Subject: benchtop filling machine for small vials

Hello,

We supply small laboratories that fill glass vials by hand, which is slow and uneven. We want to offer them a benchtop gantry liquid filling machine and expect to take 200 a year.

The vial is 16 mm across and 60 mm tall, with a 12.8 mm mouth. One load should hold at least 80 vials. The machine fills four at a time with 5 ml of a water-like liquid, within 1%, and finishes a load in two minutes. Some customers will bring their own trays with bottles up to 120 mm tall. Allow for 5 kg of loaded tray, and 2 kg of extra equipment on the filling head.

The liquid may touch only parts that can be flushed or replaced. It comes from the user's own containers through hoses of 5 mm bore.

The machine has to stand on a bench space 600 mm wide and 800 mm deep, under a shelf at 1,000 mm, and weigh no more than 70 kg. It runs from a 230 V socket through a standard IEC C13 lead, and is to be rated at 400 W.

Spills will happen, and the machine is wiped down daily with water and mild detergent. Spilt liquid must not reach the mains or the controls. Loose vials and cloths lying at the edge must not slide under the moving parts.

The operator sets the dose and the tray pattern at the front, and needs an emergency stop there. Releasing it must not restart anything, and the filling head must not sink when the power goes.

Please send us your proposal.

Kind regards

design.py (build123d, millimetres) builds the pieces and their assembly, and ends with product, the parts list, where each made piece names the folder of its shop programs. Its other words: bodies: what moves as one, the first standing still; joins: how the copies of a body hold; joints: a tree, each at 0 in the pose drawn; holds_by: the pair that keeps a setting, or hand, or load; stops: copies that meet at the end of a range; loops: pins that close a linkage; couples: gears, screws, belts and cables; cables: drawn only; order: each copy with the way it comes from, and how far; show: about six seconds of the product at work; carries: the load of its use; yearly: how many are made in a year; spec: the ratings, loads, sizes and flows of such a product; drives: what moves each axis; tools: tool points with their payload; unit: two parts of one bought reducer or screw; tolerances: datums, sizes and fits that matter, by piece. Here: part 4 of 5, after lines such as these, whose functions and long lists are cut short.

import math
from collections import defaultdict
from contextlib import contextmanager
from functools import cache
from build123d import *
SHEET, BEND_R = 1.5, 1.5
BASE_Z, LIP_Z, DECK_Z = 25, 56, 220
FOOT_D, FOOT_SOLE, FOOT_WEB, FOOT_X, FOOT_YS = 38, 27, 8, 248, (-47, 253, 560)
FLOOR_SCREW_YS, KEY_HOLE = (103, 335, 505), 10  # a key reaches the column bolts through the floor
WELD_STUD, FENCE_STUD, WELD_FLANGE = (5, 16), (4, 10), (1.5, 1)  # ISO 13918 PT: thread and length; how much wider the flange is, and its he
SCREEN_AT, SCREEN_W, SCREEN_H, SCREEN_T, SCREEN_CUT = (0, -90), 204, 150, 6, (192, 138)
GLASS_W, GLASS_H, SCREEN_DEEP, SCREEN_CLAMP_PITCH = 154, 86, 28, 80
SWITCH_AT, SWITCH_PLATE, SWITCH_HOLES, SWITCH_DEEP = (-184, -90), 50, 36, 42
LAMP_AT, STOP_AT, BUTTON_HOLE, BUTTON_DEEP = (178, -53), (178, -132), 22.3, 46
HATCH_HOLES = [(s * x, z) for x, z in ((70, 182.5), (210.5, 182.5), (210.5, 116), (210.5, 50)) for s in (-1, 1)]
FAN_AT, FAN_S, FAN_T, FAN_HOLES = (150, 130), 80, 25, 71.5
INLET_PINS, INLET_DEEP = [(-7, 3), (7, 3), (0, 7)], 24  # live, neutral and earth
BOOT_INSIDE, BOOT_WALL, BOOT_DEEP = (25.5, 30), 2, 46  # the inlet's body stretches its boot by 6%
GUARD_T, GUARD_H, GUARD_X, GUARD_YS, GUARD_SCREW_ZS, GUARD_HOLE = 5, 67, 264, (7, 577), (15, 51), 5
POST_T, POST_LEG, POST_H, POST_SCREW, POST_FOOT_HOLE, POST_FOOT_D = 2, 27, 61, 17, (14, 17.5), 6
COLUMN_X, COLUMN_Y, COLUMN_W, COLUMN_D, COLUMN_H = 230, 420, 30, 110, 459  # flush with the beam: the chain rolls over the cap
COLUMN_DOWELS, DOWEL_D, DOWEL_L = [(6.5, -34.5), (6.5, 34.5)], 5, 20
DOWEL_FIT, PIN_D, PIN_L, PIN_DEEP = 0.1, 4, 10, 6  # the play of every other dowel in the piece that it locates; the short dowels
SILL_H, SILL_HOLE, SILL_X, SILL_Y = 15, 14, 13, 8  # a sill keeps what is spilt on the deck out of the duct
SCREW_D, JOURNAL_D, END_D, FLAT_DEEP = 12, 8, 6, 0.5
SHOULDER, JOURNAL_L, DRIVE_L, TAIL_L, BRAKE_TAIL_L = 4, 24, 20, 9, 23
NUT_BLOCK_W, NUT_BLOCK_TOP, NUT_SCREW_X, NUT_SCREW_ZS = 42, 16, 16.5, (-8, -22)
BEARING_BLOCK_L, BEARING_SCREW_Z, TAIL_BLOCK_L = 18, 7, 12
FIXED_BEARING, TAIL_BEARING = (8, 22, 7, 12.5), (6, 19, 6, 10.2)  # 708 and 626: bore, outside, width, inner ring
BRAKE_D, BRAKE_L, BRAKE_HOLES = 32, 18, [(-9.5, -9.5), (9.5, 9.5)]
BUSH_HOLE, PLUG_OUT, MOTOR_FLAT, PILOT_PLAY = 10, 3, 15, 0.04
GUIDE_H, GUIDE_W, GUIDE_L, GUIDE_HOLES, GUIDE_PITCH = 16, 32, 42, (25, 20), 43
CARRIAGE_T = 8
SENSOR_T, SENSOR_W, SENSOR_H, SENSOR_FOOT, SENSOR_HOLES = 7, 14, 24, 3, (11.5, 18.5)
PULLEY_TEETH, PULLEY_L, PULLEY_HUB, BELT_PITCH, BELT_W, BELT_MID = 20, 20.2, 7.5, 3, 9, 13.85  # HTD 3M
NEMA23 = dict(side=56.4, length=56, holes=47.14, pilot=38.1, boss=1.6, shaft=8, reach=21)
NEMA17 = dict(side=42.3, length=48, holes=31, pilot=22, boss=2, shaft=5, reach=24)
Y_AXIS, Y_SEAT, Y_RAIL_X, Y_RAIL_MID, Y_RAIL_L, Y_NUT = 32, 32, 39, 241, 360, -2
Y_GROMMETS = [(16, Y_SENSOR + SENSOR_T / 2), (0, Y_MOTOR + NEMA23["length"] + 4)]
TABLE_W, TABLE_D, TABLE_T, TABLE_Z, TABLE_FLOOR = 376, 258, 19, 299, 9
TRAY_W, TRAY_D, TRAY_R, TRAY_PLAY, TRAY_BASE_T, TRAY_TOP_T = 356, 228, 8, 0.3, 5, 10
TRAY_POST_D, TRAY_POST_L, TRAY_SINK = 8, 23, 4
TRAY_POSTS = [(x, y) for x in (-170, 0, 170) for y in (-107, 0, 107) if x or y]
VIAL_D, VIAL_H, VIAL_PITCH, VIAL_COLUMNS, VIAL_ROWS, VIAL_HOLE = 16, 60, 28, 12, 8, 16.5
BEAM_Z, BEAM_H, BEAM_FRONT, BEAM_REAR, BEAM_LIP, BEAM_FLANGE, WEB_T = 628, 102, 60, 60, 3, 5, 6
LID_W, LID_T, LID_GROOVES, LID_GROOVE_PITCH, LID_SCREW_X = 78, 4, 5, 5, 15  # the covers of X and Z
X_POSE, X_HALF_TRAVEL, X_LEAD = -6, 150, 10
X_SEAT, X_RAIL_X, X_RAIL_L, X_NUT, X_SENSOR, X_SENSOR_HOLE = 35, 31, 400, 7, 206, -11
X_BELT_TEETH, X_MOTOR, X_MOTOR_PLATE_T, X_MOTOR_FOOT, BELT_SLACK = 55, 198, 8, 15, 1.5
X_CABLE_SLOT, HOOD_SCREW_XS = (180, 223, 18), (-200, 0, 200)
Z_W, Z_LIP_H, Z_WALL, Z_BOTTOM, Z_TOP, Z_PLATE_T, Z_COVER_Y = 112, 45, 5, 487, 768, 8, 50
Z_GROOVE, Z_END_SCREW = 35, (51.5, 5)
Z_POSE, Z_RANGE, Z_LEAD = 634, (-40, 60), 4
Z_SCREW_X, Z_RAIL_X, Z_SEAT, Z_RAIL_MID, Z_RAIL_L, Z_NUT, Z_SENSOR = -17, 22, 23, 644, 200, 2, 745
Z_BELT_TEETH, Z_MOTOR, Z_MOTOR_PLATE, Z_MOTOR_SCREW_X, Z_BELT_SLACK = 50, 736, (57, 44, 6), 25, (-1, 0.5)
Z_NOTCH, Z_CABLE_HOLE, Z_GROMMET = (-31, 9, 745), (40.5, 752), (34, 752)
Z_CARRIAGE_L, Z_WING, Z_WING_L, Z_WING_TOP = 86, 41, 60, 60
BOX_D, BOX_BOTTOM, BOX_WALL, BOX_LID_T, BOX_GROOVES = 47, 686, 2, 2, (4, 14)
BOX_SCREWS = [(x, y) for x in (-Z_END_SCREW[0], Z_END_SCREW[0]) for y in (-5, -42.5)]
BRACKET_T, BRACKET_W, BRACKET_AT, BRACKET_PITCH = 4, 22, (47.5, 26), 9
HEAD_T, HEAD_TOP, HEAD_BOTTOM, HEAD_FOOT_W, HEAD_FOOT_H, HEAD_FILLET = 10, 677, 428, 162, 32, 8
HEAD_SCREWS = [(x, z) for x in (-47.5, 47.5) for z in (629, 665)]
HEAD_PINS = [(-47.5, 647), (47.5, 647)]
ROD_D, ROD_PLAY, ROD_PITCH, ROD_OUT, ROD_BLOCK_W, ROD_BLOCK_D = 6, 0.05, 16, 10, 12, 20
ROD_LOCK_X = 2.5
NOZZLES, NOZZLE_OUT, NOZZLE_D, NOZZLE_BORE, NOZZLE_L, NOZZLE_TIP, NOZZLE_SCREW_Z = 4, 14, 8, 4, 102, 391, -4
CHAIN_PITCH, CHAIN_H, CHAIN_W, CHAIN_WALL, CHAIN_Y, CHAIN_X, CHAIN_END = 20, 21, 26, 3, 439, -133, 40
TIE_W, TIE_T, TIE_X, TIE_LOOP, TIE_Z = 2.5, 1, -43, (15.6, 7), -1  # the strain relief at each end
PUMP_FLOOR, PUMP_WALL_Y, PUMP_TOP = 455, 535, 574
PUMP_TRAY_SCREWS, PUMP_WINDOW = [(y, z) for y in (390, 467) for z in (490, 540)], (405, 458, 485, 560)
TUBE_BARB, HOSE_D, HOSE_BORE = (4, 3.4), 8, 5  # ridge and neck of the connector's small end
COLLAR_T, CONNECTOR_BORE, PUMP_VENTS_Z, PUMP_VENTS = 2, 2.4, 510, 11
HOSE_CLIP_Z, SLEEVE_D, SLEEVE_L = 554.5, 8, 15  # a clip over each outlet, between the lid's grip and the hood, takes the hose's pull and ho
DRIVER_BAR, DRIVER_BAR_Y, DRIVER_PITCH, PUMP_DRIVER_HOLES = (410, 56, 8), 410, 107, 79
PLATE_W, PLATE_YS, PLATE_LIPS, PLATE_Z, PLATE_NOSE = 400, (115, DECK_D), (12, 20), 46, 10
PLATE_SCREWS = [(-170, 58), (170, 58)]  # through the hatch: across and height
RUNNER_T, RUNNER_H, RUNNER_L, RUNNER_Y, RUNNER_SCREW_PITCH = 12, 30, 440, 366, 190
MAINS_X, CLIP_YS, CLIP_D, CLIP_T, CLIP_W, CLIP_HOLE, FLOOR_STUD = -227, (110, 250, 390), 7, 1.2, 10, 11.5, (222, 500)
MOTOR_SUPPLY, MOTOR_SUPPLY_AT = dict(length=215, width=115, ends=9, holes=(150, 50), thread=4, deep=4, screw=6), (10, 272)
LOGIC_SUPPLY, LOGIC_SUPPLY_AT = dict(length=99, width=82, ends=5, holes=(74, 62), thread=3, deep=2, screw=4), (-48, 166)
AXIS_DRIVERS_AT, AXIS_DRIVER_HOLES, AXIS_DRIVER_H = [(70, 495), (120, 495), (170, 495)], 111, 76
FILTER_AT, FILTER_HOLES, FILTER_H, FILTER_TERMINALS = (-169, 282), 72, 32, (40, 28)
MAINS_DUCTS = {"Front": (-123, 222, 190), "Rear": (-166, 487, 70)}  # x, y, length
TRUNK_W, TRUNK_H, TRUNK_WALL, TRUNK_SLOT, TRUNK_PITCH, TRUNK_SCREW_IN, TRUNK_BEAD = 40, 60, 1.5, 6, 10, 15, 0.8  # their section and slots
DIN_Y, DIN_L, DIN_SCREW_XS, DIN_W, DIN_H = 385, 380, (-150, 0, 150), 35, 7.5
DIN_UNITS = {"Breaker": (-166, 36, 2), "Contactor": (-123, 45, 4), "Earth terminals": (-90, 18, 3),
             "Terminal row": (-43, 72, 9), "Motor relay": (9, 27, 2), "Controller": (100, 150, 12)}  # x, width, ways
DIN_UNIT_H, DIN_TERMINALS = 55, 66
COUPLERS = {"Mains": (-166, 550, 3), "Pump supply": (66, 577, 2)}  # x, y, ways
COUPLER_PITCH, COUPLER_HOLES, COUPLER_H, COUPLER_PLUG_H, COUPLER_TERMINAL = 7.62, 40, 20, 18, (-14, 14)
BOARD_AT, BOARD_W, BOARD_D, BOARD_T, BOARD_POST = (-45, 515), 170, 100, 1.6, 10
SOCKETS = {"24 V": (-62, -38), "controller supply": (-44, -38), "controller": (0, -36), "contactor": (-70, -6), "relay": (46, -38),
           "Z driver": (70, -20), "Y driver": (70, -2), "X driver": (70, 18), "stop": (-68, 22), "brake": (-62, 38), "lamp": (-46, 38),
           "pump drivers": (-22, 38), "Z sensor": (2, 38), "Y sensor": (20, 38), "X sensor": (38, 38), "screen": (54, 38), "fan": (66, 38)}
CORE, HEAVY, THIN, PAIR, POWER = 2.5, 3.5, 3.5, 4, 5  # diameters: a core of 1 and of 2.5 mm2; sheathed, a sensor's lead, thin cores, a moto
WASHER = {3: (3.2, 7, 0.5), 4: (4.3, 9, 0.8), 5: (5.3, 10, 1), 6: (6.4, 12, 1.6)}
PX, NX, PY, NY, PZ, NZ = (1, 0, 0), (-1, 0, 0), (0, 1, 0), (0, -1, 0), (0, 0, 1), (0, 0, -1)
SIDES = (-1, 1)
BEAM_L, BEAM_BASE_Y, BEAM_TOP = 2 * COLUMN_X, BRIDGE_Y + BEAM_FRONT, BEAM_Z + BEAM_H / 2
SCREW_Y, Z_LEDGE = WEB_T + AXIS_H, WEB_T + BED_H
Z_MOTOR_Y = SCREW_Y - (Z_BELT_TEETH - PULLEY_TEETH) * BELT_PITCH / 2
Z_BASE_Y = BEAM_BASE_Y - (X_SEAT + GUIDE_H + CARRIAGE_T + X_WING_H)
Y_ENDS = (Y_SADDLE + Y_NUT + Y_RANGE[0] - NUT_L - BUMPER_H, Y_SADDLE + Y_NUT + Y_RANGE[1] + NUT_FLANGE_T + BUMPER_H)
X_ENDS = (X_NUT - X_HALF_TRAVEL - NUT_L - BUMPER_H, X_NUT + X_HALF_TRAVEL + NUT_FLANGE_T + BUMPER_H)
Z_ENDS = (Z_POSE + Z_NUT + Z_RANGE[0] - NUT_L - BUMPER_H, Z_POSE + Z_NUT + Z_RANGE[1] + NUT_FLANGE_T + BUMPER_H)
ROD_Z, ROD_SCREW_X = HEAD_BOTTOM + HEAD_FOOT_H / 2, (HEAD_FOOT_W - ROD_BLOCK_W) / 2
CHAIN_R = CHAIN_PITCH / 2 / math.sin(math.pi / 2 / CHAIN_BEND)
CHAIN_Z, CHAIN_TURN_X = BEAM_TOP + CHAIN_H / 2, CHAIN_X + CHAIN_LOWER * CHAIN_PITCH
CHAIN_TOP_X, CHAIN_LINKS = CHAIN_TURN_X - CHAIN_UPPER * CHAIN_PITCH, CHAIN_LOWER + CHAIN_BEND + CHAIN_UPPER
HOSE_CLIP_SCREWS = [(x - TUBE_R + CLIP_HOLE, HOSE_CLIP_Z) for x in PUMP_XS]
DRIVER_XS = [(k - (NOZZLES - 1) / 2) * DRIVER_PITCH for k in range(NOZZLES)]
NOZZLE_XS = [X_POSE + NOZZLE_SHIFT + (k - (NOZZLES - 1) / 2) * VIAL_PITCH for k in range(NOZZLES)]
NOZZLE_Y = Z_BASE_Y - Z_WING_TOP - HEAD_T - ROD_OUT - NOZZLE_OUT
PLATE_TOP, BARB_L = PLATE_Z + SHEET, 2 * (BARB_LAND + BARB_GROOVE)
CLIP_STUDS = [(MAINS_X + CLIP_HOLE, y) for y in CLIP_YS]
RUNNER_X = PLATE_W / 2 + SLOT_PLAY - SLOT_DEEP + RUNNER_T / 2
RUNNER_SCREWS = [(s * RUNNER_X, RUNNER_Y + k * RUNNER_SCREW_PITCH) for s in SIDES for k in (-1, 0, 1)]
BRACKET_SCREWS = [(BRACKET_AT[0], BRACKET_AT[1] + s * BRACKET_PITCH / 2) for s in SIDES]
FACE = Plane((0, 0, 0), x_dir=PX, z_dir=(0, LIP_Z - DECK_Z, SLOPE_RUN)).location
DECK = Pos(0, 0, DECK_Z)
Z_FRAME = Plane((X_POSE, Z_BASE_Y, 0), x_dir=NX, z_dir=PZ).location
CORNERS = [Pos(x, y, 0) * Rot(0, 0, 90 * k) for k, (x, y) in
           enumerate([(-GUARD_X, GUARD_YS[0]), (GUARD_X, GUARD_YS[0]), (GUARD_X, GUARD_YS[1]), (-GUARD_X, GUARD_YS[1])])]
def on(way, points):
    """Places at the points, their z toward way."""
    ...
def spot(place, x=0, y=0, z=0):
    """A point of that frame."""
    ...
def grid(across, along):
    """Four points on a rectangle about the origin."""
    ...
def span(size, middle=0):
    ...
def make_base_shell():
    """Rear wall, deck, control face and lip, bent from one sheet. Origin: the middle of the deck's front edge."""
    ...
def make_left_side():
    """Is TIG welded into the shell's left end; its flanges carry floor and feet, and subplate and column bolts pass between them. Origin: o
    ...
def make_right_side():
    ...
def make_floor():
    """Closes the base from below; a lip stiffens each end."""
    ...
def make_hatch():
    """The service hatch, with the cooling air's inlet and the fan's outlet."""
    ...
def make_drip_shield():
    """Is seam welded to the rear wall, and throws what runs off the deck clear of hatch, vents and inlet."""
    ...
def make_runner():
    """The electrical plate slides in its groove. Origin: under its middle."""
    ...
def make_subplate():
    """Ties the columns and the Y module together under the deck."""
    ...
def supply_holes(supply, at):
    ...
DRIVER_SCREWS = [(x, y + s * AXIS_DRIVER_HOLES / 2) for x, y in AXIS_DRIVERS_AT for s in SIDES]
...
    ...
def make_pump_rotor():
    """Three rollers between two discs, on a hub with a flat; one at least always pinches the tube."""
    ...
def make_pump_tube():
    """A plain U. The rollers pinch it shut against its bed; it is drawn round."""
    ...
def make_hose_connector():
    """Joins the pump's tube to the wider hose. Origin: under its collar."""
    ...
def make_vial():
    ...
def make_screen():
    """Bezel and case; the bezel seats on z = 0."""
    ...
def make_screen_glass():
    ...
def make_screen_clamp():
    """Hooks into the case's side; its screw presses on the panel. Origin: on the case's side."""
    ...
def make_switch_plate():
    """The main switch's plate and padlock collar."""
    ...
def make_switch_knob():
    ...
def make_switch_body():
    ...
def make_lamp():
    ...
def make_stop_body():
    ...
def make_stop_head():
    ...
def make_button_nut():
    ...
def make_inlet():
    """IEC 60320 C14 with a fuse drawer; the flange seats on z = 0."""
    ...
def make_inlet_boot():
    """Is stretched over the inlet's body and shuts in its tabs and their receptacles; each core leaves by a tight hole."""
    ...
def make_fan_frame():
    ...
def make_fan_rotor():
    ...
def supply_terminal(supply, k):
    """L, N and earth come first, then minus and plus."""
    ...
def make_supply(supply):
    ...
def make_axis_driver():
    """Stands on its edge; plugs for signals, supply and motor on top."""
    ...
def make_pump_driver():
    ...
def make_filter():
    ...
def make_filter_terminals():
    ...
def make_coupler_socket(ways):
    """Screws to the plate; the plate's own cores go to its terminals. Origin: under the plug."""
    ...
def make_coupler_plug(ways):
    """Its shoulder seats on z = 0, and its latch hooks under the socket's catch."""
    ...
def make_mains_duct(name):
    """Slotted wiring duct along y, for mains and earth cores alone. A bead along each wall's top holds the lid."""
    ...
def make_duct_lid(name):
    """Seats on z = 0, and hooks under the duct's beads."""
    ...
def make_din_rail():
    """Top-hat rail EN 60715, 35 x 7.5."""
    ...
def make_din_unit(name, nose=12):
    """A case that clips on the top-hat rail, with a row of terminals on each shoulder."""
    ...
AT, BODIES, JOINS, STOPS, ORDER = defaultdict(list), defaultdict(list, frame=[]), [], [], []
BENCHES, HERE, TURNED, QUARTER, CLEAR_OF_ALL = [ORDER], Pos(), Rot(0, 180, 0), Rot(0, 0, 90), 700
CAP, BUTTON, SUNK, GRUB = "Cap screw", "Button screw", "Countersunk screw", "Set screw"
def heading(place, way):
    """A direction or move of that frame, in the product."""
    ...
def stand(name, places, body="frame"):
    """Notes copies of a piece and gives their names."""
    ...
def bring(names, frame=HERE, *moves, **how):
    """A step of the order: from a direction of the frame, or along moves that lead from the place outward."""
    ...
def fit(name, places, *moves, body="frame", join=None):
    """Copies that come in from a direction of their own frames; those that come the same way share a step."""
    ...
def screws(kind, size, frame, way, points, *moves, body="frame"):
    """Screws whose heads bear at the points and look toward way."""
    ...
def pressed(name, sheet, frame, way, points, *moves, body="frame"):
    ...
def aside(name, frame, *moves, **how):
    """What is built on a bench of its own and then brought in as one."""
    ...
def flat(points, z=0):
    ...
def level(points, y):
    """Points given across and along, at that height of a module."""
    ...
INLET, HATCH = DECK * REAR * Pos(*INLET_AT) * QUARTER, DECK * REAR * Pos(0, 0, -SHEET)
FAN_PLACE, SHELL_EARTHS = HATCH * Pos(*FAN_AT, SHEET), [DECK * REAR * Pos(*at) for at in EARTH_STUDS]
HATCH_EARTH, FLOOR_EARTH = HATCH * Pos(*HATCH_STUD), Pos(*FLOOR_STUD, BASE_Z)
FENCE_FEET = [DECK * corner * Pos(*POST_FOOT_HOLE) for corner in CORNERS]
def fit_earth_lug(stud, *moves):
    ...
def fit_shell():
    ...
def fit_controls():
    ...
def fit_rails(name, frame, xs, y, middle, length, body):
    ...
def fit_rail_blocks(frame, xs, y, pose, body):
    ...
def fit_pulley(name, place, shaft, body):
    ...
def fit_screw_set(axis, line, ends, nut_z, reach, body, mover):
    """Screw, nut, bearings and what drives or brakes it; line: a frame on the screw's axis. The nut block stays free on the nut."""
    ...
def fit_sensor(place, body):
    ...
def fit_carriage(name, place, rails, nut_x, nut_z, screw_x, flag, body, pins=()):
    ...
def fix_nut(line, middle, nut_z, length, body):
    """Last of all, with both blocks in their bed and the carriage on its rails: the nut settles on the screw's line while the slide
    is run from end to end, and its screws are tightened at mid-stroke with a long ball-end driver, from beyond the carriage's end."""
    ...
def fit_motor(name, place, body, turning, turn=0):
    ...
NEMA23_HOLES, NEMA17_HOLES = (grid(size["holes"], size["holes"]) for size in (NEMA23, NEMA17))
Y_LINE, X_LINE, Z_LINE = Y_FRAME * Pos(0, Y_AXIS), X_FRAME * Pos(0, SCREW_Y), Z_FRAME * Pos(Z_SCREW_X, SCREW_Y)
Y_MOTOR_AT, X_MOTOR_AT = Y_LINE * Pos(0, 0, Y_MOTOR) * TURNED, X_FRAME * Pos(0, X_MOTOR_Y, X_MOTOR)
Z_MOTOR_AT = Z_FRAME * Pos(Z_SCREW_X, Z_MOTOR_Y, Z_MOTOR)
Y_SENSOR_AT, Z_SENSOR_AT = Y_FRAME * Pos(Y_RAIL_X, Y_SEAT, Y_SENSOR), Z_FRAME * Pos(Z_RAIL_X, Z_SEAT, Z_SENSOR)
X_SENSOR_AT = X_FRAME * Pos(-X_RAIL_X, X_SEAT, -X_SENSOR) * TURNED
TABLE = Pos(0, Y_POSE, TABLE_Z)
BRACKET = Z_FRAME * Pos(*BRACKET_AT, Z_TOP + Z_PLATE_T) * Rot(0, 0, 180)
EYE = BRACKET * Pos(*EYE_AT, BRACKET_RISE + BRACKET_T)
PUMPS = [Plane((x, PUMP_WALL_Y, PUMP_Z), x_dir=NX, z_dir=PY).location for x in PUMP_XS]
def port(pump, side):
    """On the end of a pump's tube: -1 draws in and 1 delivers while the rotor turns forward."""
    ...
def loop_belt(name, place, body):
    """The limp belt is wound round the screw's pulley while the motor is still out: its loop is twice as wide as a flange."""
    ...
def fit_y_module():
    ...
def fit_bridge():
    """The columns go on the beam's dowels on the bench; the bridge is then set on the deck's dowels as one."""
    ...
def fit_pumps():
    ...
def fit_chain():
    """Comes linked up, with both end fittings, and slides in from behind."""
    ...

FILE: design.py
def fit_z_module():
    frame, body, top = Z_FRAME, "carriage", Z_TOP + Z_PLATE_T
    drive_end = Z_ENDS[1] + SHOULDER + JOURNAL_L
    end_screws = [(s * Z_END_SCREW[0], Z_END_SCREW[1]) for s in SIDES]
    with aside("Z module", frame, PY):
        channel, = fit("Z body", [frame * Pos(0, 0, Z_BOTTOM)], body=body)
        fit("Cable bush", [frame * on(PY, level([Z_CABLE_HOLE], WEB_T))[0]], PZ, body=body, join=(channel, "snap"))
        fit_rails("Z rail", frame, (Z_RAIL_X,), Z_SEAT, Z_RAIL_MID, Z_RAIL_L, body)
        fit_screw_set("z", Z_LINE, Z_ENDS, Z_POSE + Z_NUT, Z_RANGE, body, "head")
        fit_rail_blocks(frame, (Z_RAIL_X,), Z_SEAT, Z_POSE, "head")
        loop_belt("Z belt", Z_LINE * Pos(0, 0, drive_end + BELT_MID), body)
        with aside("Z motor", frame, (0, 0, -PULLEY_L), (0, -CLEAR_OF_ALL, 0)):  # its pulley slides into the belt
            fit("Z motor plate", [Z_MOTOR_AT], body=body)
            fit_motor("Z motor", Z_MOTOR_AT, body, "z rotor")
            screws(CAP, "M3x10", Z_MOTOR_AT, PZ, flat(NEMA17_HOLES, Z_MOTOR_PLATE[2]), body=body)
            fit_pulley("Z motor pulley", frame * Pos(Z_SCREW_X, Z_MOTOR_Y, drive_end), NEMA17["shaft"], "z rotor")
        screws(CAP, "M3x16", frame, PY, level(Z_MOTOR_SCREWS, Z_LEDGE), body=body)
        fit_sensor(Z_SENSOR_AT, body)
        with aside("Motor box", frame, NY):
            box, = fit("Motor box", [frame * Pos(0, 0, BOX_BOTTOM)], body=body)
            fit("Box grommet", [frame * place for place in on(NY, level([Z_GROMMET], -BOX_D))], PZ, body=body, join=(box, "snap"))
            fit("Box lid", [frame * Pos(0, 0, BOX_BOTTOM - BOX_LID_T)], NZ, body=body)
            screws(BUTTON, "M3x10", frame, NZ, flat(BOX_SCREWS, BOX_BOTTOM - BOX_LID_T), body=body)
        fit("Z top plate", [frame * Pos(0, 0, Z_TOP)], PZ, body=body)
        screws(CAP, "M3x12", frame, PZ, flat(end_screws + BOX_SCREWS, top - 3.5), body=body)
        fit("Z bottom plate", [frame * Pos(0, 0, Z_BOTTOM - Z_PLATE_T)], NZ, body=body)
        screws(CAP, "M3x12", frame, NZ, flat(end_screws, Z_BOTTOM - Z_PLATE_T + 3.5), body=body)
    screws(CAP, "M4x16", frame, PY, [(x, Z_LEDGE if x < 0 else WEB_T, z) for x, z in Z_MOUNTS], body=body)
    fit_carriage("Z carriage", frame * Pos(0, Z_SEAT + GUIDE_H, Z_POSE), (Z_RAIL_X,), Z_SCREW_X, Z_NUT, NUT_SCREW_X,
                 Pos(Z_RAIL_X, CARRIAGE_T / 2, Z_CARRIAGE_L / 2), "head", [(x, Z_WING_TOP - Z_SEAT - GUIDE_H, z - Z_POSE) for x, z in HEAD_PINS])
    fix_nut(Z_LINE, Z_POSE, Z_NUT, Z_CARRIAGE_L, "head")
    cover = frame * Pos(0, Z_COVER_Y, (Z_TOP + Z_BOTTOM) / 2)
    fit("Z cover", [cover], PY, body=body)
    screws(BUTTON, "M4x10", cover, PY, level(grid(2 * LID_SCREW_X, top - Z_BOTTOM), LID_T), body=body)
    bracket, = fit("Hose bracket", [BRACKET], PZ, body=body)
    screws(BUTTON, "M4x10", frame, PZ, flat(BRACKET_SCREWS, top + BRACKET_T), body=body)
    fit("Hose bush", [EYE], PZ, body=body, join=(bracket, "snap"))
    fit_chain()


def fit_head():
    plate = Plane((X_POSE, Z_BASE_Y - Z_WING_TOP, HEAD_BOTTOM), x_dir=PX, z_dir=NY).location
    bar, rods = Pos(0, NOZZLE_Y + NOZZLE_OUT, ROD_Z), span(ROD_PITCH)
    fit("Head plate", [plate], PZ, body="head")
    screws(CAP, "M5x12", plate, PZ, [(x, z - HEAD_BOTTOM, HEAD_T - 5.4) for x, z in HEAD_SCREWS], body="head")
    with aside("Nozzle bar", HERE, NY):
        fit("Rod block", [bar * Pos(X_POSE - ROD_SCREW_X, 0)], body="head")
        fit("Nozzle rod", [bar * Pos(X_POSE, 0, z) * Rot(0, 90, 0) for z in rods], PZ, body="head")
        for x in NOZZLE_XS:
            fit("Nozzle clamp", [bar * Pos(x, 0)], PX, body="head")
        fit("Rod block", [bar * Pos(X_POSE + ROD_SCREW_X, 0)], PX, body="head")
        for s in SIDES:
            screws(GRUB, "M3x5", bar, (0, 0, s), [(x + ROD_LOCK_X, 0, s * (rods[1] + (ROD_D - ROD_PLAY) / 2 + 5)) for x in span(2 * ROD_SCREW_X, X_POSE)], body="head")
        screws(GRUB, "M4x10", bar, PZ, [(x, 0, rods[1] + (ROD_D - ROD_PLAY) / 2 + 10) for x in NOZZLE_XS], body="head")
        fit("Nozzle", [Pos(x, NOZZLE_Y, NOZZLE_TIP) for x in NOZZLE_XS], PZ, body="head")
        screws(GRUB, "M5x8", bar, NY, [(x, -NOZZLE_OUT - NOZZLE_D / 2 - 8, NOZZLE_SCREW_Z) for x in NOZZLE_XS], body="head")
    screws(CAP, "M3x25", bar, NY, [(X_POSE + s * ROD_SCREW_X, ROD_OUT - ROD_BLOCK_D + 3.2, z) for s in SIDES for z in rods], body="head")


def fit_floor():
    with aside("Floor", HERE, NZ):
        floor, = fit("Floor", [Pos(0, 0, BASE_Z)])
        pressed("Stud", floor, HERE, PZ, flat([FLOOR_STUD, *CLIP_STUDS], BASE_Z), NZ)
        fit("Runner", [Pos(s * RUNNER_X, RUNNER_Y, BASE_Z + SHEET) * Rot(0, 0, 90 + 90 * s) for s in SIDES], PZ)
        screws(BUTTON, "M4x12", HERE, NZ, flat(RUNNER_SCREWS, BASE_Z))
        fit_earth_lug(FLOOR_EARTH, PZ)
        fit("Cable clip", [Pos(MAINS_X, y, BASE_Z + SHEET) for y in CLIP_YS], PZ)
        for name, z in (("Washer M4", 0), ("Locking nut M4", WASHER[4][2])):
            fit(name, [Pos(*at, BASE_Z + SHEET + 2 * CLIP_T + z) for at in CLIP_STUDS], PZ)
    screws(BUTTON, "M4x8", HERE, NZ, [(s * FOOT_X, y, BASE_Z) for s in SIDES for y in FLOOR_SCREW_YS])
    feet = [(s * FOOT_X, y) for s in SIDES for y in FOOT_YS]
    fit("Foot", [Pos(*at, BASE_Z) for at in feet], NZ)
    fit("Washer M6", [Pos(*at, BASE_Z - FOOT_WEB - 1.6) for at in feet], NZ)
    screws(CAP, "M6x20", HERE, NZ, flat(feet, BASE_Z - FOOT_WEB - 1.6))


def fit_electrics():
    couplers = {name: Pos(x, y, PLATE_TOP) for name, (x, y, _) in COUPLERS.items()}
    with aside("Electrics", HERE, PY):
        plate, = fit("Electrical plate", [Pos(0, 0, PLATE_Z)])
        pressed("Clinch nut M4", plate, HERE, NZ, flat(PLATE_NUTS, PLATE_Z))
        pressed("Clinch nut M4", plate, HERE, NY, level(PLATE_SCREWS, PLATE_YS[1] - SHEET), (0, -20, 0), (0, 0, CLEAR_OF_ALL))
        pressed("Standoff M3", plate, HERE, PZ, flat(BOARD_SCREWS, PLATE_Z), NZ)
        for name, supply, at in (("Motor supply", MOTOR_SUPPLY, MOTOR_SUPPLY_AT), ("Logic supply", LOGIC_SUPPLY, LOGIC_SUPPLY_AT)):
            m = supply["thread"]
            under = flat(supply_holes(supply, at), PLATE_Z - WASHER[m][2])  # a washer keeps each screw within the depth that the case allows
            fit(name, [Pos(*at, PLATE_TOP) * Rot(0, 0, 180)], PZ)
            fit(f"Washer M{m}", [Pos(*point) for point in under], NZ)
            screws(BUTTON, f"M{m}x{supply['screw']}", HERE, NZ, under)
        fit("Axis driver", [Pos(*at, PLATE_TOP) for at in AXIS_DRIVERS_AT], PZ)
        screws(CAP, "M4x10", HERE, PZ, flat(DRIVER_SCREWS, PLATE_TOP + 4))
        bring([copy for name in ("Mains filter", "Filter terminals") for copy in stand(name, [Pos(*FILTER_AT, PLATE_TOP) * QUARTER])], HERE, PZ)
        screws(BUTTON, "M4x6", HERE, PZ, flat(FILTER_SCREWS, PLATE_TOP + 1.5))
        rail, = fit("Top-hat rail", [Pos(0, DIN_Y, PLATE_TOP)], PZ)
        screws(BUTTON, "M4x6", HERE, PZ, flat(DIN_SCREWS, PLATE_TOP + 1))
        for name, (x, _, _) in DIN_UNITS.items():
            fit(name, [Pos(x, DIN_Y, PLATE_TOP)], PZ, join=(rail, "snap"))
        for name, place in couplers.items():
            fit(f"{name} socket", [place], PZ)
        screws(BUTTON, "M4x8", HERE, PZ, flat(COUPLER_SCREWS, PLATE_TOP + 3))
        for name, (x, y, _) in MAINS_DUCTS.items():
            fit(f"{name} mains duct", [Pos(x, y, PLATE_TOP)], PZ)
        screws(BUTTON, "M4x6", HERE, PZ, flat(TRUNK_SCREWS, PLATE_TOP + TRUNK_WALL))
        for name, (x, y, _) in MAINS_DUCTS.items():
            fit(f"{name} duct lid", [Pos(x, y, PLATE_TOP + TRUNK_H)], PZ, join=(f"{name} mains duct-1", "snap"))
        fit("Interface board", [Pos(*BOARD_AT, PLATE_Z + BOARD_POST)], PZ)
        screws(CAP, "M3x6", HERE, PZ, flat(BOARD_SCREWS, PLATE_Z + BOARD_POST + BOARD_T))
    for name, place in reversed(couplers.items()):
        fit(f"{name} plug", [place * Pos(0, 0, COUPLER_H)], (0, 0, 30), (0, CLEAR_OF_ALL, 0), join=(f"{name} socket-1", "snap"))
    with aside("Hatch", HATCH, NZ):
        hatch, = fit("Hatch", [HATCH])
        fit("Stud", [HATCH_EARTH], NZ, join=(hatch, "press"))
        fit_earth_lug(HATCH_EARTH, PZ)
        bring(stand("Fan frame", [FAN_PLACE]) + stand("Fan rotor", [FAN_PLACE], "fan rotor"), FAN_PLACE, PZ)
        screws(BUTTON, "M4x35", FAN_PLACE, NZ, flat(grid(FAN_HOLES, FAN_HOLES), -SHEET))
        fit("Locking nut M4", [FAN_PLACE * Pos(x, y, FAN_T) for x, y in grid(FAN_HOLES, FAN_HOLES)], PZ)
    screws(BUTTON, "M4x8", HATCH, NZ, flat(HATCH_HOLES))
    screws(BUTTON, "M4x10", HATCH, NZ, flat(PLATE_SCREWS))


def fit_fence():
    for k, corner in enumerate(CORNERS, 1):
        with aside(f"Guard post {k}", HERE, PZ):
            post, = fit("Guard post", [DECK * corner])
            pressed("Clinch nut M4", post, DECK * corner, PY, [(POST_SCREW, POST_T, z) for z in GUARD_SCREW_ZS])
            pressed("Clinch nut M4", post, DECK * corner, PX, [(POST_T, POST_SCREW, z) for z in GUARD_SCREW_ZS])
    fit("Flange nut M4", [foot * Pos(0, 0, POST_T) for foot in FENCE_FEET], PZ)
    for k, (corner, following) in enumerate(zip(CORNERS, CORNERS[1:] + CORNERS[:1])):
        length = (following.position - corner.position).length
        pane = DECK * corner * Pos(length / 2, 0) * Rot(90, 0, 0)
        fit("Side guard" if k % 2 else "End guard", [pane], PZ)
        screws(BUTTON, "M4x10", pane, PZ, [(s * (length / 2 - POST_SCREW), y, GUARD_T) for s in SIDES for y in GUARD_SCREW_ZS])


HOSE_RISE, HOSE_GATHER = (0.35, 558, 712), (2, 499, 866)  # the rise: the share of the way inward, y and z
GATHER_LEAN, EYE_LEAN, HOSE_FAN = 66, 32, 45  # from upright; how far below the tie the hoses fan out
GATHER, IN_EYE = Pos(*HOSE_GATHER) * Rot(GATHER_LEAN, 0, 0), EYE * Pos(0, 0, -BRACKET_T / 2) * Rot(180 - EYE_LEAN, 0, 0)


def fit_hoses():
    """Each hose is clipped to the pump wall. The tie gathers the four into a trestle; it hangs on them alone and sways with them,
    and is listed with the frame."""
    clips = [Plane((x, PUMP_WALL_Y, z), x_dir=PX, z_dir=PY).location for x, z in HOSE_CLIP_SCREWS]
    fit("Clip spacer", clips, PZ)
    fit("Hose clip", [clip * Pos(-CLIP_HOLE, 0, SLEEVE_L) for clip in clips], NY)
    screws(BUTTON, "M4x25", HERE, PY, level(HOSE_CLIP_SCREWS, PUMP_WALL_Y + SLEEVE_L + 2 * CLIP_T))
    bring(stand("Hose tie", [GATHER]), in_place="tied")


def fit_tray():
    base = TABLE * Pos(0, 0, TABLE_FLOOR)
    top = TRAY_BASE_T + TRAY_POST_L
    with aside("Tray", HERE, (0, 0, TABLE_T - TABLE_FLOOR + 2), (0, -CLEAR_OF_ALL, 0)):
        floor, = fit("Tray base", [base], body="table", join=("Table-1", "rests"))
        fit("Tray post", [base * Pos(x, y, TRAY_BASE_T) for x, y in TRAY_POSTS], PZ, body="table")
        screws(SUNK, "M4x12", base, NZ, flat(TRAY_POSTS), body="table")
        fit("Tray top", [base * Pos(0, 0, top)], PZ, body="table")
        screws(BUTTON, "M4x12", base, PZ, flat(TRAY_POSTS, top + TRAY_TOP_T - TRAY_SINK), body="table")
        fit("Vial", [base * Pos(0, 0, TRAY_BASE_T) * at for at in GridLocations(VIAL_PITCH, VIAL_PITCH, VIAL_COLUMNS, VIAL_ROWS)],
            PZ, body="table", join=(floor, "rests"))


for stage in (fit_shell, fit_controls, fit_y_module, fit_bridge, fit_pumps, fit_z_module, fit_head, fit_floor, fit_electrics, fit_fence, fit_hoses, fit_tray):
    stage()


# ---------------------------------------------------------------- hoses, and the cables

BLACK, GREY, BROWN, BLUE, GREEN, RED = (f"{colour} plastic" for colour in ("black", "grey", "brown", "blue", "green", "red"))
BEND, DUCT_X = 3.4, COLUMN_X + SILL_X  # the radius of a bend in diameters, and the lane in each column


def mark(body, point, way):
    return [body, [round(v, 2) for v in Vector(point)], [round(v, 3) for v in Vector(way).normalized()]]


def run(d, corners, body="frame"):
    """Straight runs between corners, with a bend at each."""
    points = [Vector(corner) for corner in corners]
    ways = [(b - a).normalized() for a, b in zip(points, points[1:])]
    through = [mark(body, points[0], ways[0])]
    for point, before, after in zip(points[1:], ways, ways[1:]):
        back = BEND * d * math.tan(math.radians(before.get_angle(after)) / 2)
        through += [mark(body, point - before * back, before), mark(body, point + after * back, after)]
    return [*through, mark(body, points[-1], ways[-1])]


def cable(d, finish, *corners):
    return {"d": d, "finish": finish, "through": run(d, corners)}


def rise(point, z):
    """From a terminal straight up."""
    x, y, _ = Vector(point)
    return [point, (x, y, z)]


def link(d, finish, a, b, z, *via):
    """Up from one terminal, across at a height, and down to another."""
    return cable(d, finish, *rise(a, z), *flat(via, z), *rise(b, z)[::-1])


def behind(at, x, y, deep, out=20):
    """From a terminal of the control face straight inward."""
    return [spot(DECK * FACE * Pos(*at), x, y, -z) for z in (deep, deep + out)]


def socket(name):
    return BOARD_AT[0] + SOCKETS[name][0], BOARD_AT[1] + SOCKETS[name][1], PLATE_Z + BOARD_POST + BOARD_T


def din(name, k, side=-1):
    x, width, ways = DIN_UNITS[name]
    return x + (k - (ways - 1) / 2) * width / ways, DIN_Y + side * DIN_TERMINALS / 2, PLATE_TOP + DIN_UNIT_H - 1


def on_plug(name, k):
    """Where the machine's core enters a coupler's plug."""
    x, y, ways = COUPLERS[name]
    return x + (k - (ways - 1) / 2) * COUPLER_PITCH, y, PLATE_TOP + COUPLER_H + COUPLER_PLUG_H


def on_socket(name, k):
    """The terminal of the same way, for the plate's core."""
    x, y, _ = on_plug(name, k)
    return x, y + COUPLER_TERMINAL[0], PLATE_TOP + COUPLER_TERMINAL[1]


def on_supply(supply, at, k):
    return spot(Pos(*at, PLATE_TOP - 1) * Rot(0, 0, 180), *supply_terminal(supply, k))


def on_driver(axis, y):
    x, middle = AXIS_DRIVERS_AT["zyx".index(axis)]
    return x, middle + y, PLATE_TOP + AXIS_DRIVER_H


def on_pump_driver(k, x):
    return DRIVER_XS[k] + x, DRIVER_BAR_Y + 20.5, PUMP_FLOOR + SHEET + DRIVER_BAR[2] + 16


def down_column(side, upper, lower, z):
    """Down a column's duct, from one lane into another, and through its sill and the deck."""
    return [(side * DUCT_X, upper, PUMP_WINDOW[3] - 5), (side * DUCT_X, lower, PUMP_WINDOW[2] + 5), (side * DUCT_X, lower, z)]


MOTOR_RAIL, LOGIC_RAIL, TRUNK_Z = (MOTOR_SUPPLY, MOTOR_SUPPLY_AT), (LOGIC_SUPPLY, LOGIC_SUPPLY_AT), PLATE_TOP + TRUNK_H / 2


def into_duct(terminal, lane, z):
    """From a terminal up, and through a slot into a lane of the front duct."""
    return [*rise(terminal, z), (MAINS_DUCTS["Front"][0] + lane, Vector(terminal).Y, z)]


def out_of_duct(corners, terminal, z, side=-1):
    """On along the lane, out of the duct's end, and over to a terminal on the rail."""
    x, _, low = corners[-1]
    y = DIN_Y + side * (DIN_TERMINALS / 2 + 19)
    return [*corners, (x, y, low), (x, y, z), *rise(terminal, z)[::-1]]

def mains():
    """Live and neutral run to the main switch and back in the floor's clips, and end in the plate's plug. On the plate they have two ducts of their own."""
    cables = []
    for k, (s, colour) in enumerate(zip(SIDES, (BROWN, BLUE))):
        out, into = ((FILTER_AT[0] + FILTER_TERMINALS[1] / 2 * s, FILTER_AT[1] + FILTER_TERMINALS[0] / 2 * t, PLATE_TOP + FILTER_H) for t in SIDES)
        (feed, back), z, turn = span(CORE, MAINS_X), BASE_Z + SHEET + CLIP_T + CLIP_D / 2 + s * CORE / 2, spot(INLET, *INLET_PINS[k], BOOT_DEEP + 22 + 6 * s)
        front, rear, lane = CLIP_YS[0] - 50 + 10 * s, CLIP_YS[-1] + 90 - 8 * s, 4.5 * k - 10
        cables += [cable(CORE, colour, spot(INLET, *INLET_PINS[k], INLET_DEEP + 8), turn, (feed, turn.Y, z), (feed, front + 14, z), *behind(SWITCH_AT, 9 * s, 9, SWITCH_DEEP - 2, 40)[::-1]),
                   cable(CORE, colour, *behind(SWITCH_AT, 9 * s, -9, SWITCH_DEEP - 2), (back, front, z), (back, rear, z), (back + 8, rear, 104 + 4 * s),
                         (back + 8, COUPLERS["Mains"][1] - 25, 104 + 4 * s), *rise(on_plug("Mains", 2 * k), 104 + 4 * s)[::-1]),
                   cable(CORE, colour, *out_of_duct(rise(on_socket("Mains", 2 * k), TRUNK_Z), din("Breaker", k, 1), 114, 1)),
                   link(CORE, colour, din("Breaker", k), into, 114),
                   cable(CORE, colour, *into_duct(out, lane, 97 - 8 * k), *into_duct(on_supply(*LOGIC_RAIL, k), lane, TRUNK_Z)[::-1]),
                   cable(CORE, colour, *out_of_duct(into_duct(out, lane, 100 - 8 * k), din("Contactor", k), 118)),
                   cable(CORE, colour, *out_of_duct(into_duct(on_supply(*MOTOR_RAIL, k), 4 * k - 1.5, TRUNK_Z), din("Contactor", k, 1), 128 - 4 * k))]
    return cables


def earths():
    """Inlet, plate, floor and hatch each have a stud of their own on the shell. The earth terminals also earth rail and plate,
    and the motor rail's minus, by a core as thick as the rail's own."""
    inlet, plate, to_floor, to_hatch, floor, hatch = ([spot(stud, 0, y, SHEET + 2.5) for y in (18, 30)] for stud in (*SHELL_EARTHS, FLOOR_EARTH, HATCH_EARTH))
    pin, turn, slack = spot(INLET, *INLET_PINS[2], INLET_DEEP + 8), spot(INLET, *INLET_PINS[2], BOOT_DEEP + 9), Vector(0, -22, 0)
    return [cable(CORE, GREEN, *inlet, (turn.X, turn.Y, inlet[1].Z), turn, pin),
            cable(CORE, GREEN, *plate, plate[1] + slack, *rise(on_plug("Mains", 1), plate[1].Z)[::-1]),
            cable(CORE, GREEN, *to_floor, *rise(floor[1], to_floor[1].Z)[::-1], floor[0]),
            cable(CORE, GREEN, *to_hatch, to_hatch[1] + 3 * slack, (hatch[1].X + 40, to_hatch[1].Y - 66, 190), (hatch[1].X, hatch[1].Y - 30, 190),
                  (hatch[1].X, hatch[1].Y, 150), hatch[0]),
            cable(CORE, GREEN, *out_of_duct(rise(on_socket("Mains", 1), TRUNK_Z), din("Earth terminals", 0, 1), 136, 1)),
            cable(CORE, GREEN, *out_of_duct(into_duct(on_supply(*LOGIC_RAIL, 2), 6.5, TRUNK_Z + 8), din("Earth terminals", 0), 122)),
            cable(CORE, GREEN, *out_of_duct(into_duct(on_supply(*MOTOR_RAIL, 2), 10, TRUNK_Z + 4), din("Earth terminals", 1), 114)),
            link(HEAVY, GREEN, on_supply(*MOTOR_RAIL, 3), din("Earth terminals", 2), 134)]


def low_voltage():
    fan, inlet = FAN_PLACE, Vector(socket("24 V"))
    cables = [link(HEAVY, RED, on_supply(*MOTOR_RAIL, 7), din("Motor relay", 1), 126), link(HEAVY, RED, din("Motor relay", 1, 1), din("Terminal row", 8, 1), 126),
              link(HEAVY, BLACK, on_supply(*MOTOR_RAIL, 5), din("Terminal row", 4), 118),
              link(CORE, BLACK, on_supply(*LOGIC_RAIL, 3), inlet + Vector(2, 0), 146, (-66, 220), (-82, 440)),
              link(CORE, RED, on_supply(*LOGIC_RAIL, 4), inlet - Vector(2, 0), 142, (-70, 220), (-86, 440)),
              link(PAIR, GREY, socket("controller supply"), din("Controller", 0, 1), 122), link(POWER, GREY, socket("controller"), din("Controller", 2, 1), 128),
              link(POWER, GREY, socket("contactor"), din("Contactor", 3, 1), 122, (-115, 470)), link(PAIR, GREY, socket("relay"), din("Motor relay", 0, 1), 116),
              link(POWER, BLACK, din("Terminal row", 7, 1), on_socket("Pump supply", 0.5), 134, (42, 468), (42, 530)),
              cable(THIN, BLACK, spot(fan, -FAN_S / 2, 0, 8), spot(fan, -FAN_S / 2 - 16, 0, 8), *rise(socket("fan"), FAN_AT[1])[::-1]),
              cable(POWER, GREY, *behind(SCREEN_AT, 30, 45, SCREEN_DEEP, 25), *rise(din("Controller", 4, 1), 195)[::-1])]
    for name, at, y, deep, z in (("screen", SCREEN_AT, 20, SCREEN_DEEP, 186), ("lamp", LAMP_AT, 0, BUTTON_DEEP - 2, 192), ("stop", STOP_AT, 0, BUTTON_DEEP - 2, 198)):
        start = behind(at, 5, y, deep)
        cables.append(cable(PAIR, GREY, *start, (start[1].X, PLATE_YS[0], z), *rise(socket(name), z)[::-1]))
    for k, axis in enumerate("zyx"):
        cables += [link(POWER, BLACK, din("Terminal row", 1 + 2 * k, 1), on_driver(axis, 12), 152 + 5 * k),
                   link(PAIR, GREY, socket(f"{axis.upper()} driver"), on_driver(axis, -30), 139 + 4 * k)]
    return cables


def slide_leads():
    y_motor, x_motor = (spot(place * motor_socket(NEMA23), z=PLUG_OUT) for place in (Y_MOTOR_AT, X_MOTOR_AT * QUARTER))
    y_sensor, x_sensor = (spot(place, -SENSOR_W / 2, 8, SENSOR_T / 2) for place in (Y_SENSOR_AT, X_SENSOR_AT))
    sensor_x, web_z, lane, low = Y_GROMMETS[0][0], BEAM_Z - X_SENSOR_HOLE, CHAIN_Y + 10, x_motor.Z - 25
    return [link(POWER, BLACK, y_motor, on_driver("y", 36), 170),
            cable(THIN, GREY, y_sensor, (-sensor_x, y_sensor.Y, y_sensor.Z), (-sensor_x, y_sensor.Y, 176), *rise(socket("Y sensor"), 176)[::-1]),
            cable(POWER, BLACK, *rise(x_motor, low), (DUCT_X, CHAIN_Y, low), *down_column(1, CHAIN_Y, COLUMN_Y + 4, 170), *rise(on_driver("x", 36), 170)[::-1]),
            cable(THIN, GREY, x_sensor, (x_sensor.X, x_sensor.Y, web_z), (x_sensor.X, lane, web_z), (DUCT_X, lane, web_z),
                  *down_column(1, lane, COLUMN_Y + 11, 182), *rise(socket("X sensor"), 182)[::-1])]


def chain_leads():
    """From the base up the left column and through the chain to the Z motor, brake and sensor."""
    high, under = CHAIN_Z + 2 * CHAIN_R, BEAM_TOP - 14
    (hole_x, hole_z), (ring_x, _) = Z_CABLE_HOLE, Z_GROMMET
    plug = tuple(spot(Pos(Z_SCREW_X, Z_MOTOR_Y, Z_MOTOR) * motor_socket(NEMA17), z=PLUG_OUT))
    brake = (Z_SCREW_X, SCREW_Y + 11, Z_ENDS[0] - TAIL_BLOCK_L - BRAKE_L)
    low = Z_BOTTOM + 16

    def through_web(z):
        return [(hole_x, -8, z), (ring_x + 3, -36, z)]

    inside = [(POWER, BLACK, on_driver("z", 36), 180, [plug, (ring_x - 3.5, *plug[1:]), (ring_x - 3.5, Z_MOTOR_Y, hole_z)]),
              (THIN, GREY, socket("brake"), 172, [brake, (*brake[:2], low), (hole_x, brake[1], low), (hole_x, 19, low + 40), (hole_x, 19, hole_z - 2), *through_web(hole_z - 2)]),
              (THIN, GREY, socket("Z sensor"), 166, [(Z_RAIL_X + SENSOR_W / 2, Z_SEAT + 11, hole_z - 2), (hole_x + 1, Z_SEAT + 11, hole_z - 2),
                                                      (hole_x, WEB_T + 3, hole_z + 2), *through_web(hole_z + 2)])]
    cables = []
    for k, (d, finish, end, z, corners) in enumerate(inside):
        lane = CHAIN_Y + 5.2 * (k - 1)
        moving = [spot(Z_FRAME, *corner) for corner in corners]
        moving += [(moving[-1].X - (0, 0, 5)[k], lane, high), (CHAIN_TOP_X, lane, high)]
        fixed = [(CHAIN_X, lane, CHAIN_Z), (-X_CABLE_SLOT[0] - 10, lane, CHAIN_Z), (-X_CABLE_SLOT[1] + 14, lane, under), (-DUCT_X, lane, under),
                 *down_column(-1, lane, COLUMN_Y + (-SILL_Y, SILL_Y - 2.5, SILL_Y + 2.5)[k], z), *rise(end, z)[::-1]]
        loop = [mark(f"link {n}", spot(place, CHAIN_PITCH / 2, lane - CHAIN_Y), heading(place, NX)) for n, place in enumerate(AT["Chain link"], 1)][::-1]
        cables.append({"d": d, "finish": finish, "through": run(d, moving, "carriage") + loop + run(d, fixed)})
    return cables


def pump_leads():
    last, cables = NOZZLES - 1, []
    for colour, into, onward, z, bow, lane, level_z, end in ((GREY, -13, -27, 522, -8, COLUMN_Y - 11, 188, socket("pump drivers")),
                                                            (BLACK, 12, 3, 504, 50, COLUMN_Y - 4, 176, on_plug("Pump supply", 0.5))):
        cables += [link(POWER, colour, on_pump_driver(k, into), on_pump_driver(k + 1, onward), z, (DRIVER_XS[k] + DRIVER_PITCH / 2, DRIVER_BAR_Y + bow))
                   for k in range(last)]
        cables.append(cable(POWER, colour, *rise(on_pump_driver(last, into), z), (DUCT_X, lane, z), (DUCT_X, lane, level_z),
                            *rise(end, level_z)[::-1]))
    return cables + [link(PAIR, BLACK, on_pump_driver(k, 27), spot(pump * Pos(0, 0, -SHEET) * QUARTER * motor_socket(NEMA17), z=PLUG_OUT), 545)
                     for k, pump in enumerate(PUMPS)]


def hoses():
    """Each pump's outlet arches over the Z module and through the bracket's eye to its nozzle. The hoses slide in the eye as the head
    moves, and the arch holds the spare length for both ends of X with the head down. The user's suction hoses go on the free connectors."""
    cables, (share, y, z) = [], HOSE_RISE
    for pump, x, corner in zip(PUMPS, NOZZLE_XS, ((-1, 1), (-1, -1), (1, -1), (1, 1))):
        outlet = spot(port(pump, 1), z=COLLAR_T)
        tied, past = (spot(GATHER, *(s * HOSE_D / 2 for s in corner), along) for along in span(TIE_W))
        eye = spot(IN_EYE, *(s * HOSE_D / 2 for s in corner))
        middle = Vector(outlet.X + share * (tied.X - outlet.X), y, z)
        fan = tied + ((middle - tied).normalized() * 3 - Vector(heading(GATHER, PZ))).normalized() * HOSE_FAN
        through = [mark("frame", outlet, PZ), mark("frame", (outlet.X, outlet.Y, HOSE_CLIP_Z + CLIP_W), PZ), mark("frame", middle, fan - outlet),
                   mark("frame", fan, tied - middle), mark("frame", tied, past - tied), mark("frame", past, past - tied),
                   mark("carriage", eye, heading(IN_EYE, PZ)), mark("head", (x, NOZZLE_Y, NOZZLE_TIP + NOZZLE_L - BARB_L), NZ)]
        cables.append({"d": HOSE_D, "finish": "clear", "through": through})
    return cables


def copies(name, piece):
    return [place * piece for place in AT[name]]


if __name__ == "__main__":
    assembly = Compound(children=[
        *copies("Base shell", make_base_shell()),  # Base shell
        *copies("Stud", make_stud()),  # Stud
        *copies("Weld stud", make_weld_stud(*WELD_STUD)),  # Weld stud
        *copies("Fence stud", make_weld_stud(*FENCE_STUD)),  # Fence stud
        *copies("Drip shield", make_drip_shield()),  # Drip shield
        *copies("Left side", make_left_side()),  # Left side
        *copies("Right side", make_right_side()),  # Right side
        *copies("Sensor grommet", make_grommet(SHEET, THIN)),  # Sensor grommet
        *copies("Motor grommet", make_grommet(SHEET, POWER)),  # Motor grommet
        *copies("Subplate", make_subplate()),  # Subplate
        *copies("Dowel", make_pin(DOWEL_D, DOWEL_L)),  # Dowel
        *copies("Short dowel", make_pin(PIN_D, PIN_L)),  # Short dowel
        *copies("Washer M5", make_washer(5)),  # Washer M5
        *copies("Nut M5", make_nut(5)),  # Nut M5
        *copies("Touchscreen", make_screen()),  # Touchscreen
        *copies("Screen glass", make_screen_glass()),  # Screen glass
        *copies("Screen clamp", make_screen_clamp()),  # Screen clamp
        *copies("Switch plate", make_switch_plate()),  # Switch plate
        *copies("Switch knob", make_switch_knob()),  # Switch knob
        *copies("Switch body", make_switch_body()),  # Switch body
        *copies("Status lamp", make_lamp()),  # Status lamp
        *copies("Stop body", make_stop_body()),  # Stop body
        *copies("Stop head", make_stop_head()),  # Stop head
        *copies("Button nut", make_button_nut()),  # Button nut
        *copies("Mains inlet", make_inlet()),  # Mains inlet
        *copies("Inlet boot", make_inlet_boot()),  # Inlet boot
        *copies("Earth lug", make_earth_lug()),  # Earth lug
        *copies("Toothed washer", make_toothed_washer()),  # Toothed washer
        *copies("Nut M4", make_nut(4)),  # Nut M4
        *copies("Y body", make_y_body()),  # Y body
        *copies("Y rail", make_rail(Y_RAIL_L)),  # Y rail
        *copies("Y ball screw", make_ball_screw(Y_ENDS)),  # Y ball screw
        *copies("Y ball nut", make_ball_nut()),  # Y ball nut
        *copies("Nut block", make_nut_block()),  # Nut block
        *copies("Bearing block", make_bearing_block()),  # Bearing block
        *copies("Fixed bearing inner ring", make_inner_ring(FIXED_BEARING)),  # Fixed bearing inner ring
        *copies("Fixed bearing outer ring", make_outer_ring(FIXED_BEARING)),  # Fixed bearing outer ring
        *copies("Bearing cap", make_bearing_cap()),  # Bearing cap
        *copies("Bumper", make_bumper()),  # Bumper
        *copies("Lock nut", make_lock_nut()),  # Lock nut
        *copies("Tail block", make_tail_block()),  # Tail block
        *copies("Tail bearing inner ring", make_inner_ring(TAIL_BEARING)),  # Tail bearing inner ring
        *copies("Tail bearing outer ring", make_outer_ring(TAIL_BEARING)),  # Tail bearing outer ring
        *copies("Shaft clip", make_clip()),  # Shaft clip
        *copies("Coupling", make_coupling()),  # Coupling
        *copies("Rail block", make_rail_block()),  # Rail block
        *copies("Y motor plate", make_y_motor_plate()),  # Y motor plate
        *copies("Axis motor", make_motor(NEMA23)),  # Axis motor
        *copies("Axis motor rotor", make_motor_rotor(NEMA23)),  # Axis motor rotor
        *copies("Motor plug", make_motor_plug()),  # Motor plug
        *copies("Home sensor", make_sensor()),  # Home sensor
        *copies("Y carriage", make_y_carriage()),  # Y carriage
        *copies("Home flag", make_home_flag()),  # Home flag
        *copies("Y front plate", make_y_front_plate()),  # Y front plate
        *copies("Y rear cap", make_y_rear_cap()),  # Y rear cap
        *copies("Y cover", make_y_cover()),  # Y cover
        *copies("O-ring", make_o_ring()),  # O-ring
        *copies("Cheek", make_cheek()),  # Cheek
        *copies("Table", make_table()),  # Table
        *copies("Left column", make_left_column()),  # Left column
        *copies("Right column", make_right_column()),  # Right column
        *copies("Beam", make_beam()),  # Beam
        *copies("Cable bush", make_cable_bush()),  # Cable bush
        *copies("X rail", make_rail(X_RAIL_L)),  # X rail
        *copies("X ball screw", make_ball_screw(X_ENDS)),  # X ball screw
        *copies("X ball nut", make_ball_nut()),  # X ball nut
        *copies("X nut block", make_x_nut_block()),  # X nut block
        *copies("Screw pulley", make_pulley(END_D, 2)),  # Screw pulley
        *copies("X motor pulley", make_pulley(NEMA23["shaft"], 1)),  # X motor pulley
        *copies("X motor plate", make_x_motor_plate()),  # X motor plate
        *copies("X belt", make_belt(X_BELT_TEETH)),  # X belt
        *copies("X carriage", make_x_carriage()),  # X carriage
        *copies("Left cladding", make_left_cladding()),  # Left cladding
        *copies("Column cap", make_column_cap()),  # Column cap
        *copies("Duct cover", make_duct_cover()),  # Duct cover
        *copies("Right cladding", make_right_cladding()),  # Right cladding
        *copies("X cover", make_x_cover()),  # X cover
        *copies("Label plate", make_label_plate()),  # Label plate
        *copies("Pump tray", make_pump_tray()),  # Pump tray
        *copies("Pump motor", make_motor(NEMA17)),  # Pump motor
        *copies("Pump motor rotor", make_motor_rotor(NEMA17)),  # Pump motor rotor
        *copies("Pump mount", make_pump_mount()),  # Pump mount
        *copies("Pump head", make_pump_head()),  # Pump head
        *copies("Pump rotor", make_pump_rotor()),  # Pump rotor
        *copies("Pump tube", make_pump_tube()),  # Pump tube
        *copies("Pump lid", make_pump_lid()),  # Pump lid
        *copies("Thumb screw", make_thumb_screw()),  # Thumb screw
        *copies("Hose connector", make_hose_connector()),  # Hose connector
        *copies("Driver bar", make_driver_bar()),  # Driver bar
        *copies("Pump driver", make_pump_driver()),  # Pump driver
        *copies("Washer M6", make_washer(6)),  # Washer M6
        *copies("Hood", make_hood()),  # Hood
        *copies("Pump cover", make_pump_cover()),  # Pump cover
        *copies("Z body", make_z_body()),  # Z body
        *copies("Z rail", make_rail(Z_RAIL_L)),  # Z rail
        *copies("Z ball screw", make_ball_screw(Z_ENDS, BRAKE_TAIL_L)),  # Z ball screw
        *copies("Z ball nut", make_ball_nut()),  # Z ball nut
        *copies("Brake", make_brake()),  # Brake
        *copies("Brake disc", make_brake_disc()),  # Brake disc
        *copies("Z motor plate", make_z_motor_plate()),  # Z motor plate
        *copies("Z motor", make_motor(NEMA17)),  # Z motor
        *copies("Z motor rotor", make_motor_rotor(NEMA17)),  # Z motor rotor
        *copies("Z motor pulley", make_pulley(NEMA17["shaft"], 1)),  # Z motor pulley
        *copies("Z belt", make_belt(Z_BELT_TEETH)),  # Z belt
        *copies("Motor box", make_motor_box()),  # Motor box
        *copies("Box grommet", make_grommet(BOX_WALL)),  # Box grommet
        *copies("Box lid", make_box_lid()),  # Box lid
        *copies("Z top plate", make_z_top_plate()),  # Z top plate
        *copies("Z bottom plate", make_z_bottom_plate()),  # Z bottom plate
        *copies("Z carriage", make_z_carriage()),  # Z carriage
        *copies("Z cover", make_z_cover()),  # Z cover
        *copies("Hose bracket", make_hose_bracket()),  # Hose bracket
        *copies("Hose bush", make_hose_bush()),  # Hose bush
        *copies("Chain end", make_chain_end()),  # Chain end
        *copies("Chain link", make_chain_link()),  # Chain link
        *copies("Chain anchor", make_chain_anchor()),  # Chain anchor
        *copies("Chain tie", make_tie(*TIE_LOOP, 1)),  # Chain tie
        *copies("Head plate", make_head_plate()),  # Head plate
        *copies("Rod block", make_rod_block()),  # Rod block
        *copies("Nozzle rod", make_nozzle_rod()),  # Nozzle rod
        *copies("Nozzle clamp", make_nozzle_clamp()),  # Nozzle clamp
        *copies("Nozzle", make_nozzle()),  # Nozzle
        *copies("Floor", make_floor()),  # Floor
        *copies("Runner", make_runner()),  # Runner
        *copies("Cable clip", make_p_clip(CLIP_D)),  # Cable clip
        *copies("Washer M4", make_washer(4)),  # Washer M4
        *copies("Locking nut M4", make_locking_nut()),  # Locking nut M4
        *copies("Foot", make_foot()),  # Foot
        *copies("Electrical plate", make_electrical_plate()),  # Electrical plate
        *copies("Standoff M3", make_standoff(3, BOARD_POST)),  # Standoff M3
        *copies("Motor supply", make_supply(MOTOR_SUPPLY)),  # Motor supply
        *copies("Logic supply", make_supply(LOGIC_SUPPLY)),  # Logic supply
        *copies("Washer M3", make_washer(3)),  # Washer M3
        *copies("Axis driver", make_axis_driver()),  # Axis driver
        *copies("Mains filter", make_filter()),  # Mains filter
        *copies("Filter terminals", make_filter_terminals()),  # Filter terminals
        *copies("Top-hat rail", make_din_rail()),  # Top-hat rail
        *copies("Breaker", make_din_unit("Breaker")),  # Breaker
        *copies("Contactor", make_din_unit("Contactor")),  # Contactor
        *copies("Motor relay", make_din_unit("Motor relay")),  # Motor relay
        *copies("Terminal row", make_din_unit("Terminal row")),  # Terminal row
        *copies("Earth terminals", make_din_unit("Earth terminals")),  # Earth terminals
        *copies("Controller", make_din_unit("Controller")),  # Controller
        *copies("Mains socket", make_coupler_socket(COUPLERS["Mains"][2])),  # Mains socket
        *copies("Mains plug", make_coupler_plug(COUPLERS["Mains"][2])),  # Mains plug
        *copies("Pump supply socket", make_coupler_socket(COUPLERS["Pump supply"][2])),  # Pump supply socket
        *copies("Pump supply plug", make_coupler_plug(COUPLERS["Pump supply"][2])),  # Pump supply plug
        *copies("Front mains duct", make_mains_duct("Front")),  # Front mains duct
        *copies("Front duct lid", make_duct_lid("Front")),  # Front duct lid
        *copies("Rear mains duct", make_mains_duct("Rear")),  # Rear mains duct
        *copies("Rear duct lid", make_duct_lid("Rear")),  # Rear duct lid
        *copies("Interface board", make_interface_board()),  # Interface board
        *copies("Hatch", make_hatch()),  # Hatch
        *copies("Fan frame", make_fan_frame()),  # Fan frame
        *copies("Fan rotor", make_fan_rotor()),  # Fan rotor
        *copies("Guard post", make_guard_post()),  # Guard post
        *copies("Flange nut M4", make_flange_nut()),  # Flange nut M4
        *copies("End guard", make_end_guard()),  # End guard
        *copies("Side guard", make_side_guard()),  # Side guard
        *copies("Clip spacer", make_clip_spacer()),  # Clip spacer
        *copies("Hose clip", make_p_clip(HOSE_D)),  # Hose clip
        *copies("Hose tie", make_tie(2 * HOSE_D, 2 * HOSE_D, HOSE_D / 2)),  # Hose tie
        *copies("Tray base", make_tray_base()),  # Tray base
        *copies("Tray post", make_tray_post()),  # Tray post
        *copies("Tray top", make_tray_top()),  # Tray top
        *copies("Vial", make_vial()),  # Vial
        *copies("Button screw M3x4", make_screw("ISO7380", 3, 4)),  # Button screw M3x4
        *copies("Button screw M3x6", make_screw("ISO7380", 3, 6)),  # Button screw M3x6
        *copies("Button screw M3x10", make_screw("ISO7380", 3, 10)),  # Button screw M3x10
        *copies("Button screw M3x16", make_screw("ISO7380", 3, 16)),  # Button screw M3x16
        *copies("Button screw M3x35", make_screw("ISO7380", 3, 35)),  # Button screw M3x35
        *copies("Button screw M4x6", make_screw("ISO7380", 4, 6)),  # Button screw M4x6
        *copies("Button screw M4x8", make_screw("ISO7380", 4, 8)),  # Button screw M4x8
        *copies("Button screw M4x10", make_screw("ISO7380", 4, 10)),  # Button screw M4x10
        *copies("Button screw M4x12", make_screw("ISO7380", 4, 12)),  # Button screw M4x12
        *copies("Button screw M4x25", make_screw("ISO7380", 4, 25)),  # Button screw M4x25
        *copies("Button screw M4x35", make_screw("ISO7380", 4, 35)),  # Button screw M4x35
        *copies("Button screw M5x10", make_screw("ISO7380", 5, 10)),  # Button screw M5x10
        *copies("Cap screw M3x6", make_screw("ISO4762", 3, 6)),  # Cap screw M3x6
        *copies("Cap screw M3x8", make_screw("ISO4762", 3, 8)),  # Cap screw M3x8
        *copies("Cap screw M3x10", make_screw("ISO4762", 3, 10)),  # Cap screw M3x10
        *copies("Cap screw M3x12", make_screw("ISO4762", 3, 12)),  # Cap screw M3x12
        *copies("Cap screw M3x16", make_screw("ISO4762", 3, 16)),  # Cap screw M3x16
        *copies("Cap screw M3x25", make_screw("ISO4762", 3, 25)),  # Cap screw M3x25
        *copies("Cap screw M4x10", make_screw("ISO4762", 4, 10)),  # Cap screw M4x10
        *copies("Cap screw M4x12", make_screw("ISO4762", 4, 12)),  # Cap screw M4x12
        *copies("Cap screw M4x14", make_screw("ISO4762", 4, 14)),  # Cap screw M4x14
        *copies("Cap screw M4x16", make_screw("ISO4762", 4, 16)),  # Cap screw M4x16

        *copies("Cap screw M4x20", make_screw("ISO4762", 4, 20)),  # Cap screw M4x20
        *copies("Cap screw M4x30", make_screw("ISO4762", 4, 30)),  # Cap screw M4x30
        *copies("Cap screw M4x35", make_screw("ISO4762", 4, 35)),  # Cap screw M4x35
        *copies("Cap screw M5x12", make_screw("ISO4762", 5, 12)),  # Cap screw M5x12
        *copies("Cap screw M6x10", make_screw("ISO4762", 6, 10)),  # Cap screw M6x10
        *copies("Cap screw M6x20", make_screw("ISO4762", 6, 20)),  # Cap screw M6x20
        *copies("Cap screw M6x35", make_screw("ISO4762", 6, 35)),  # Cap screw M6x35
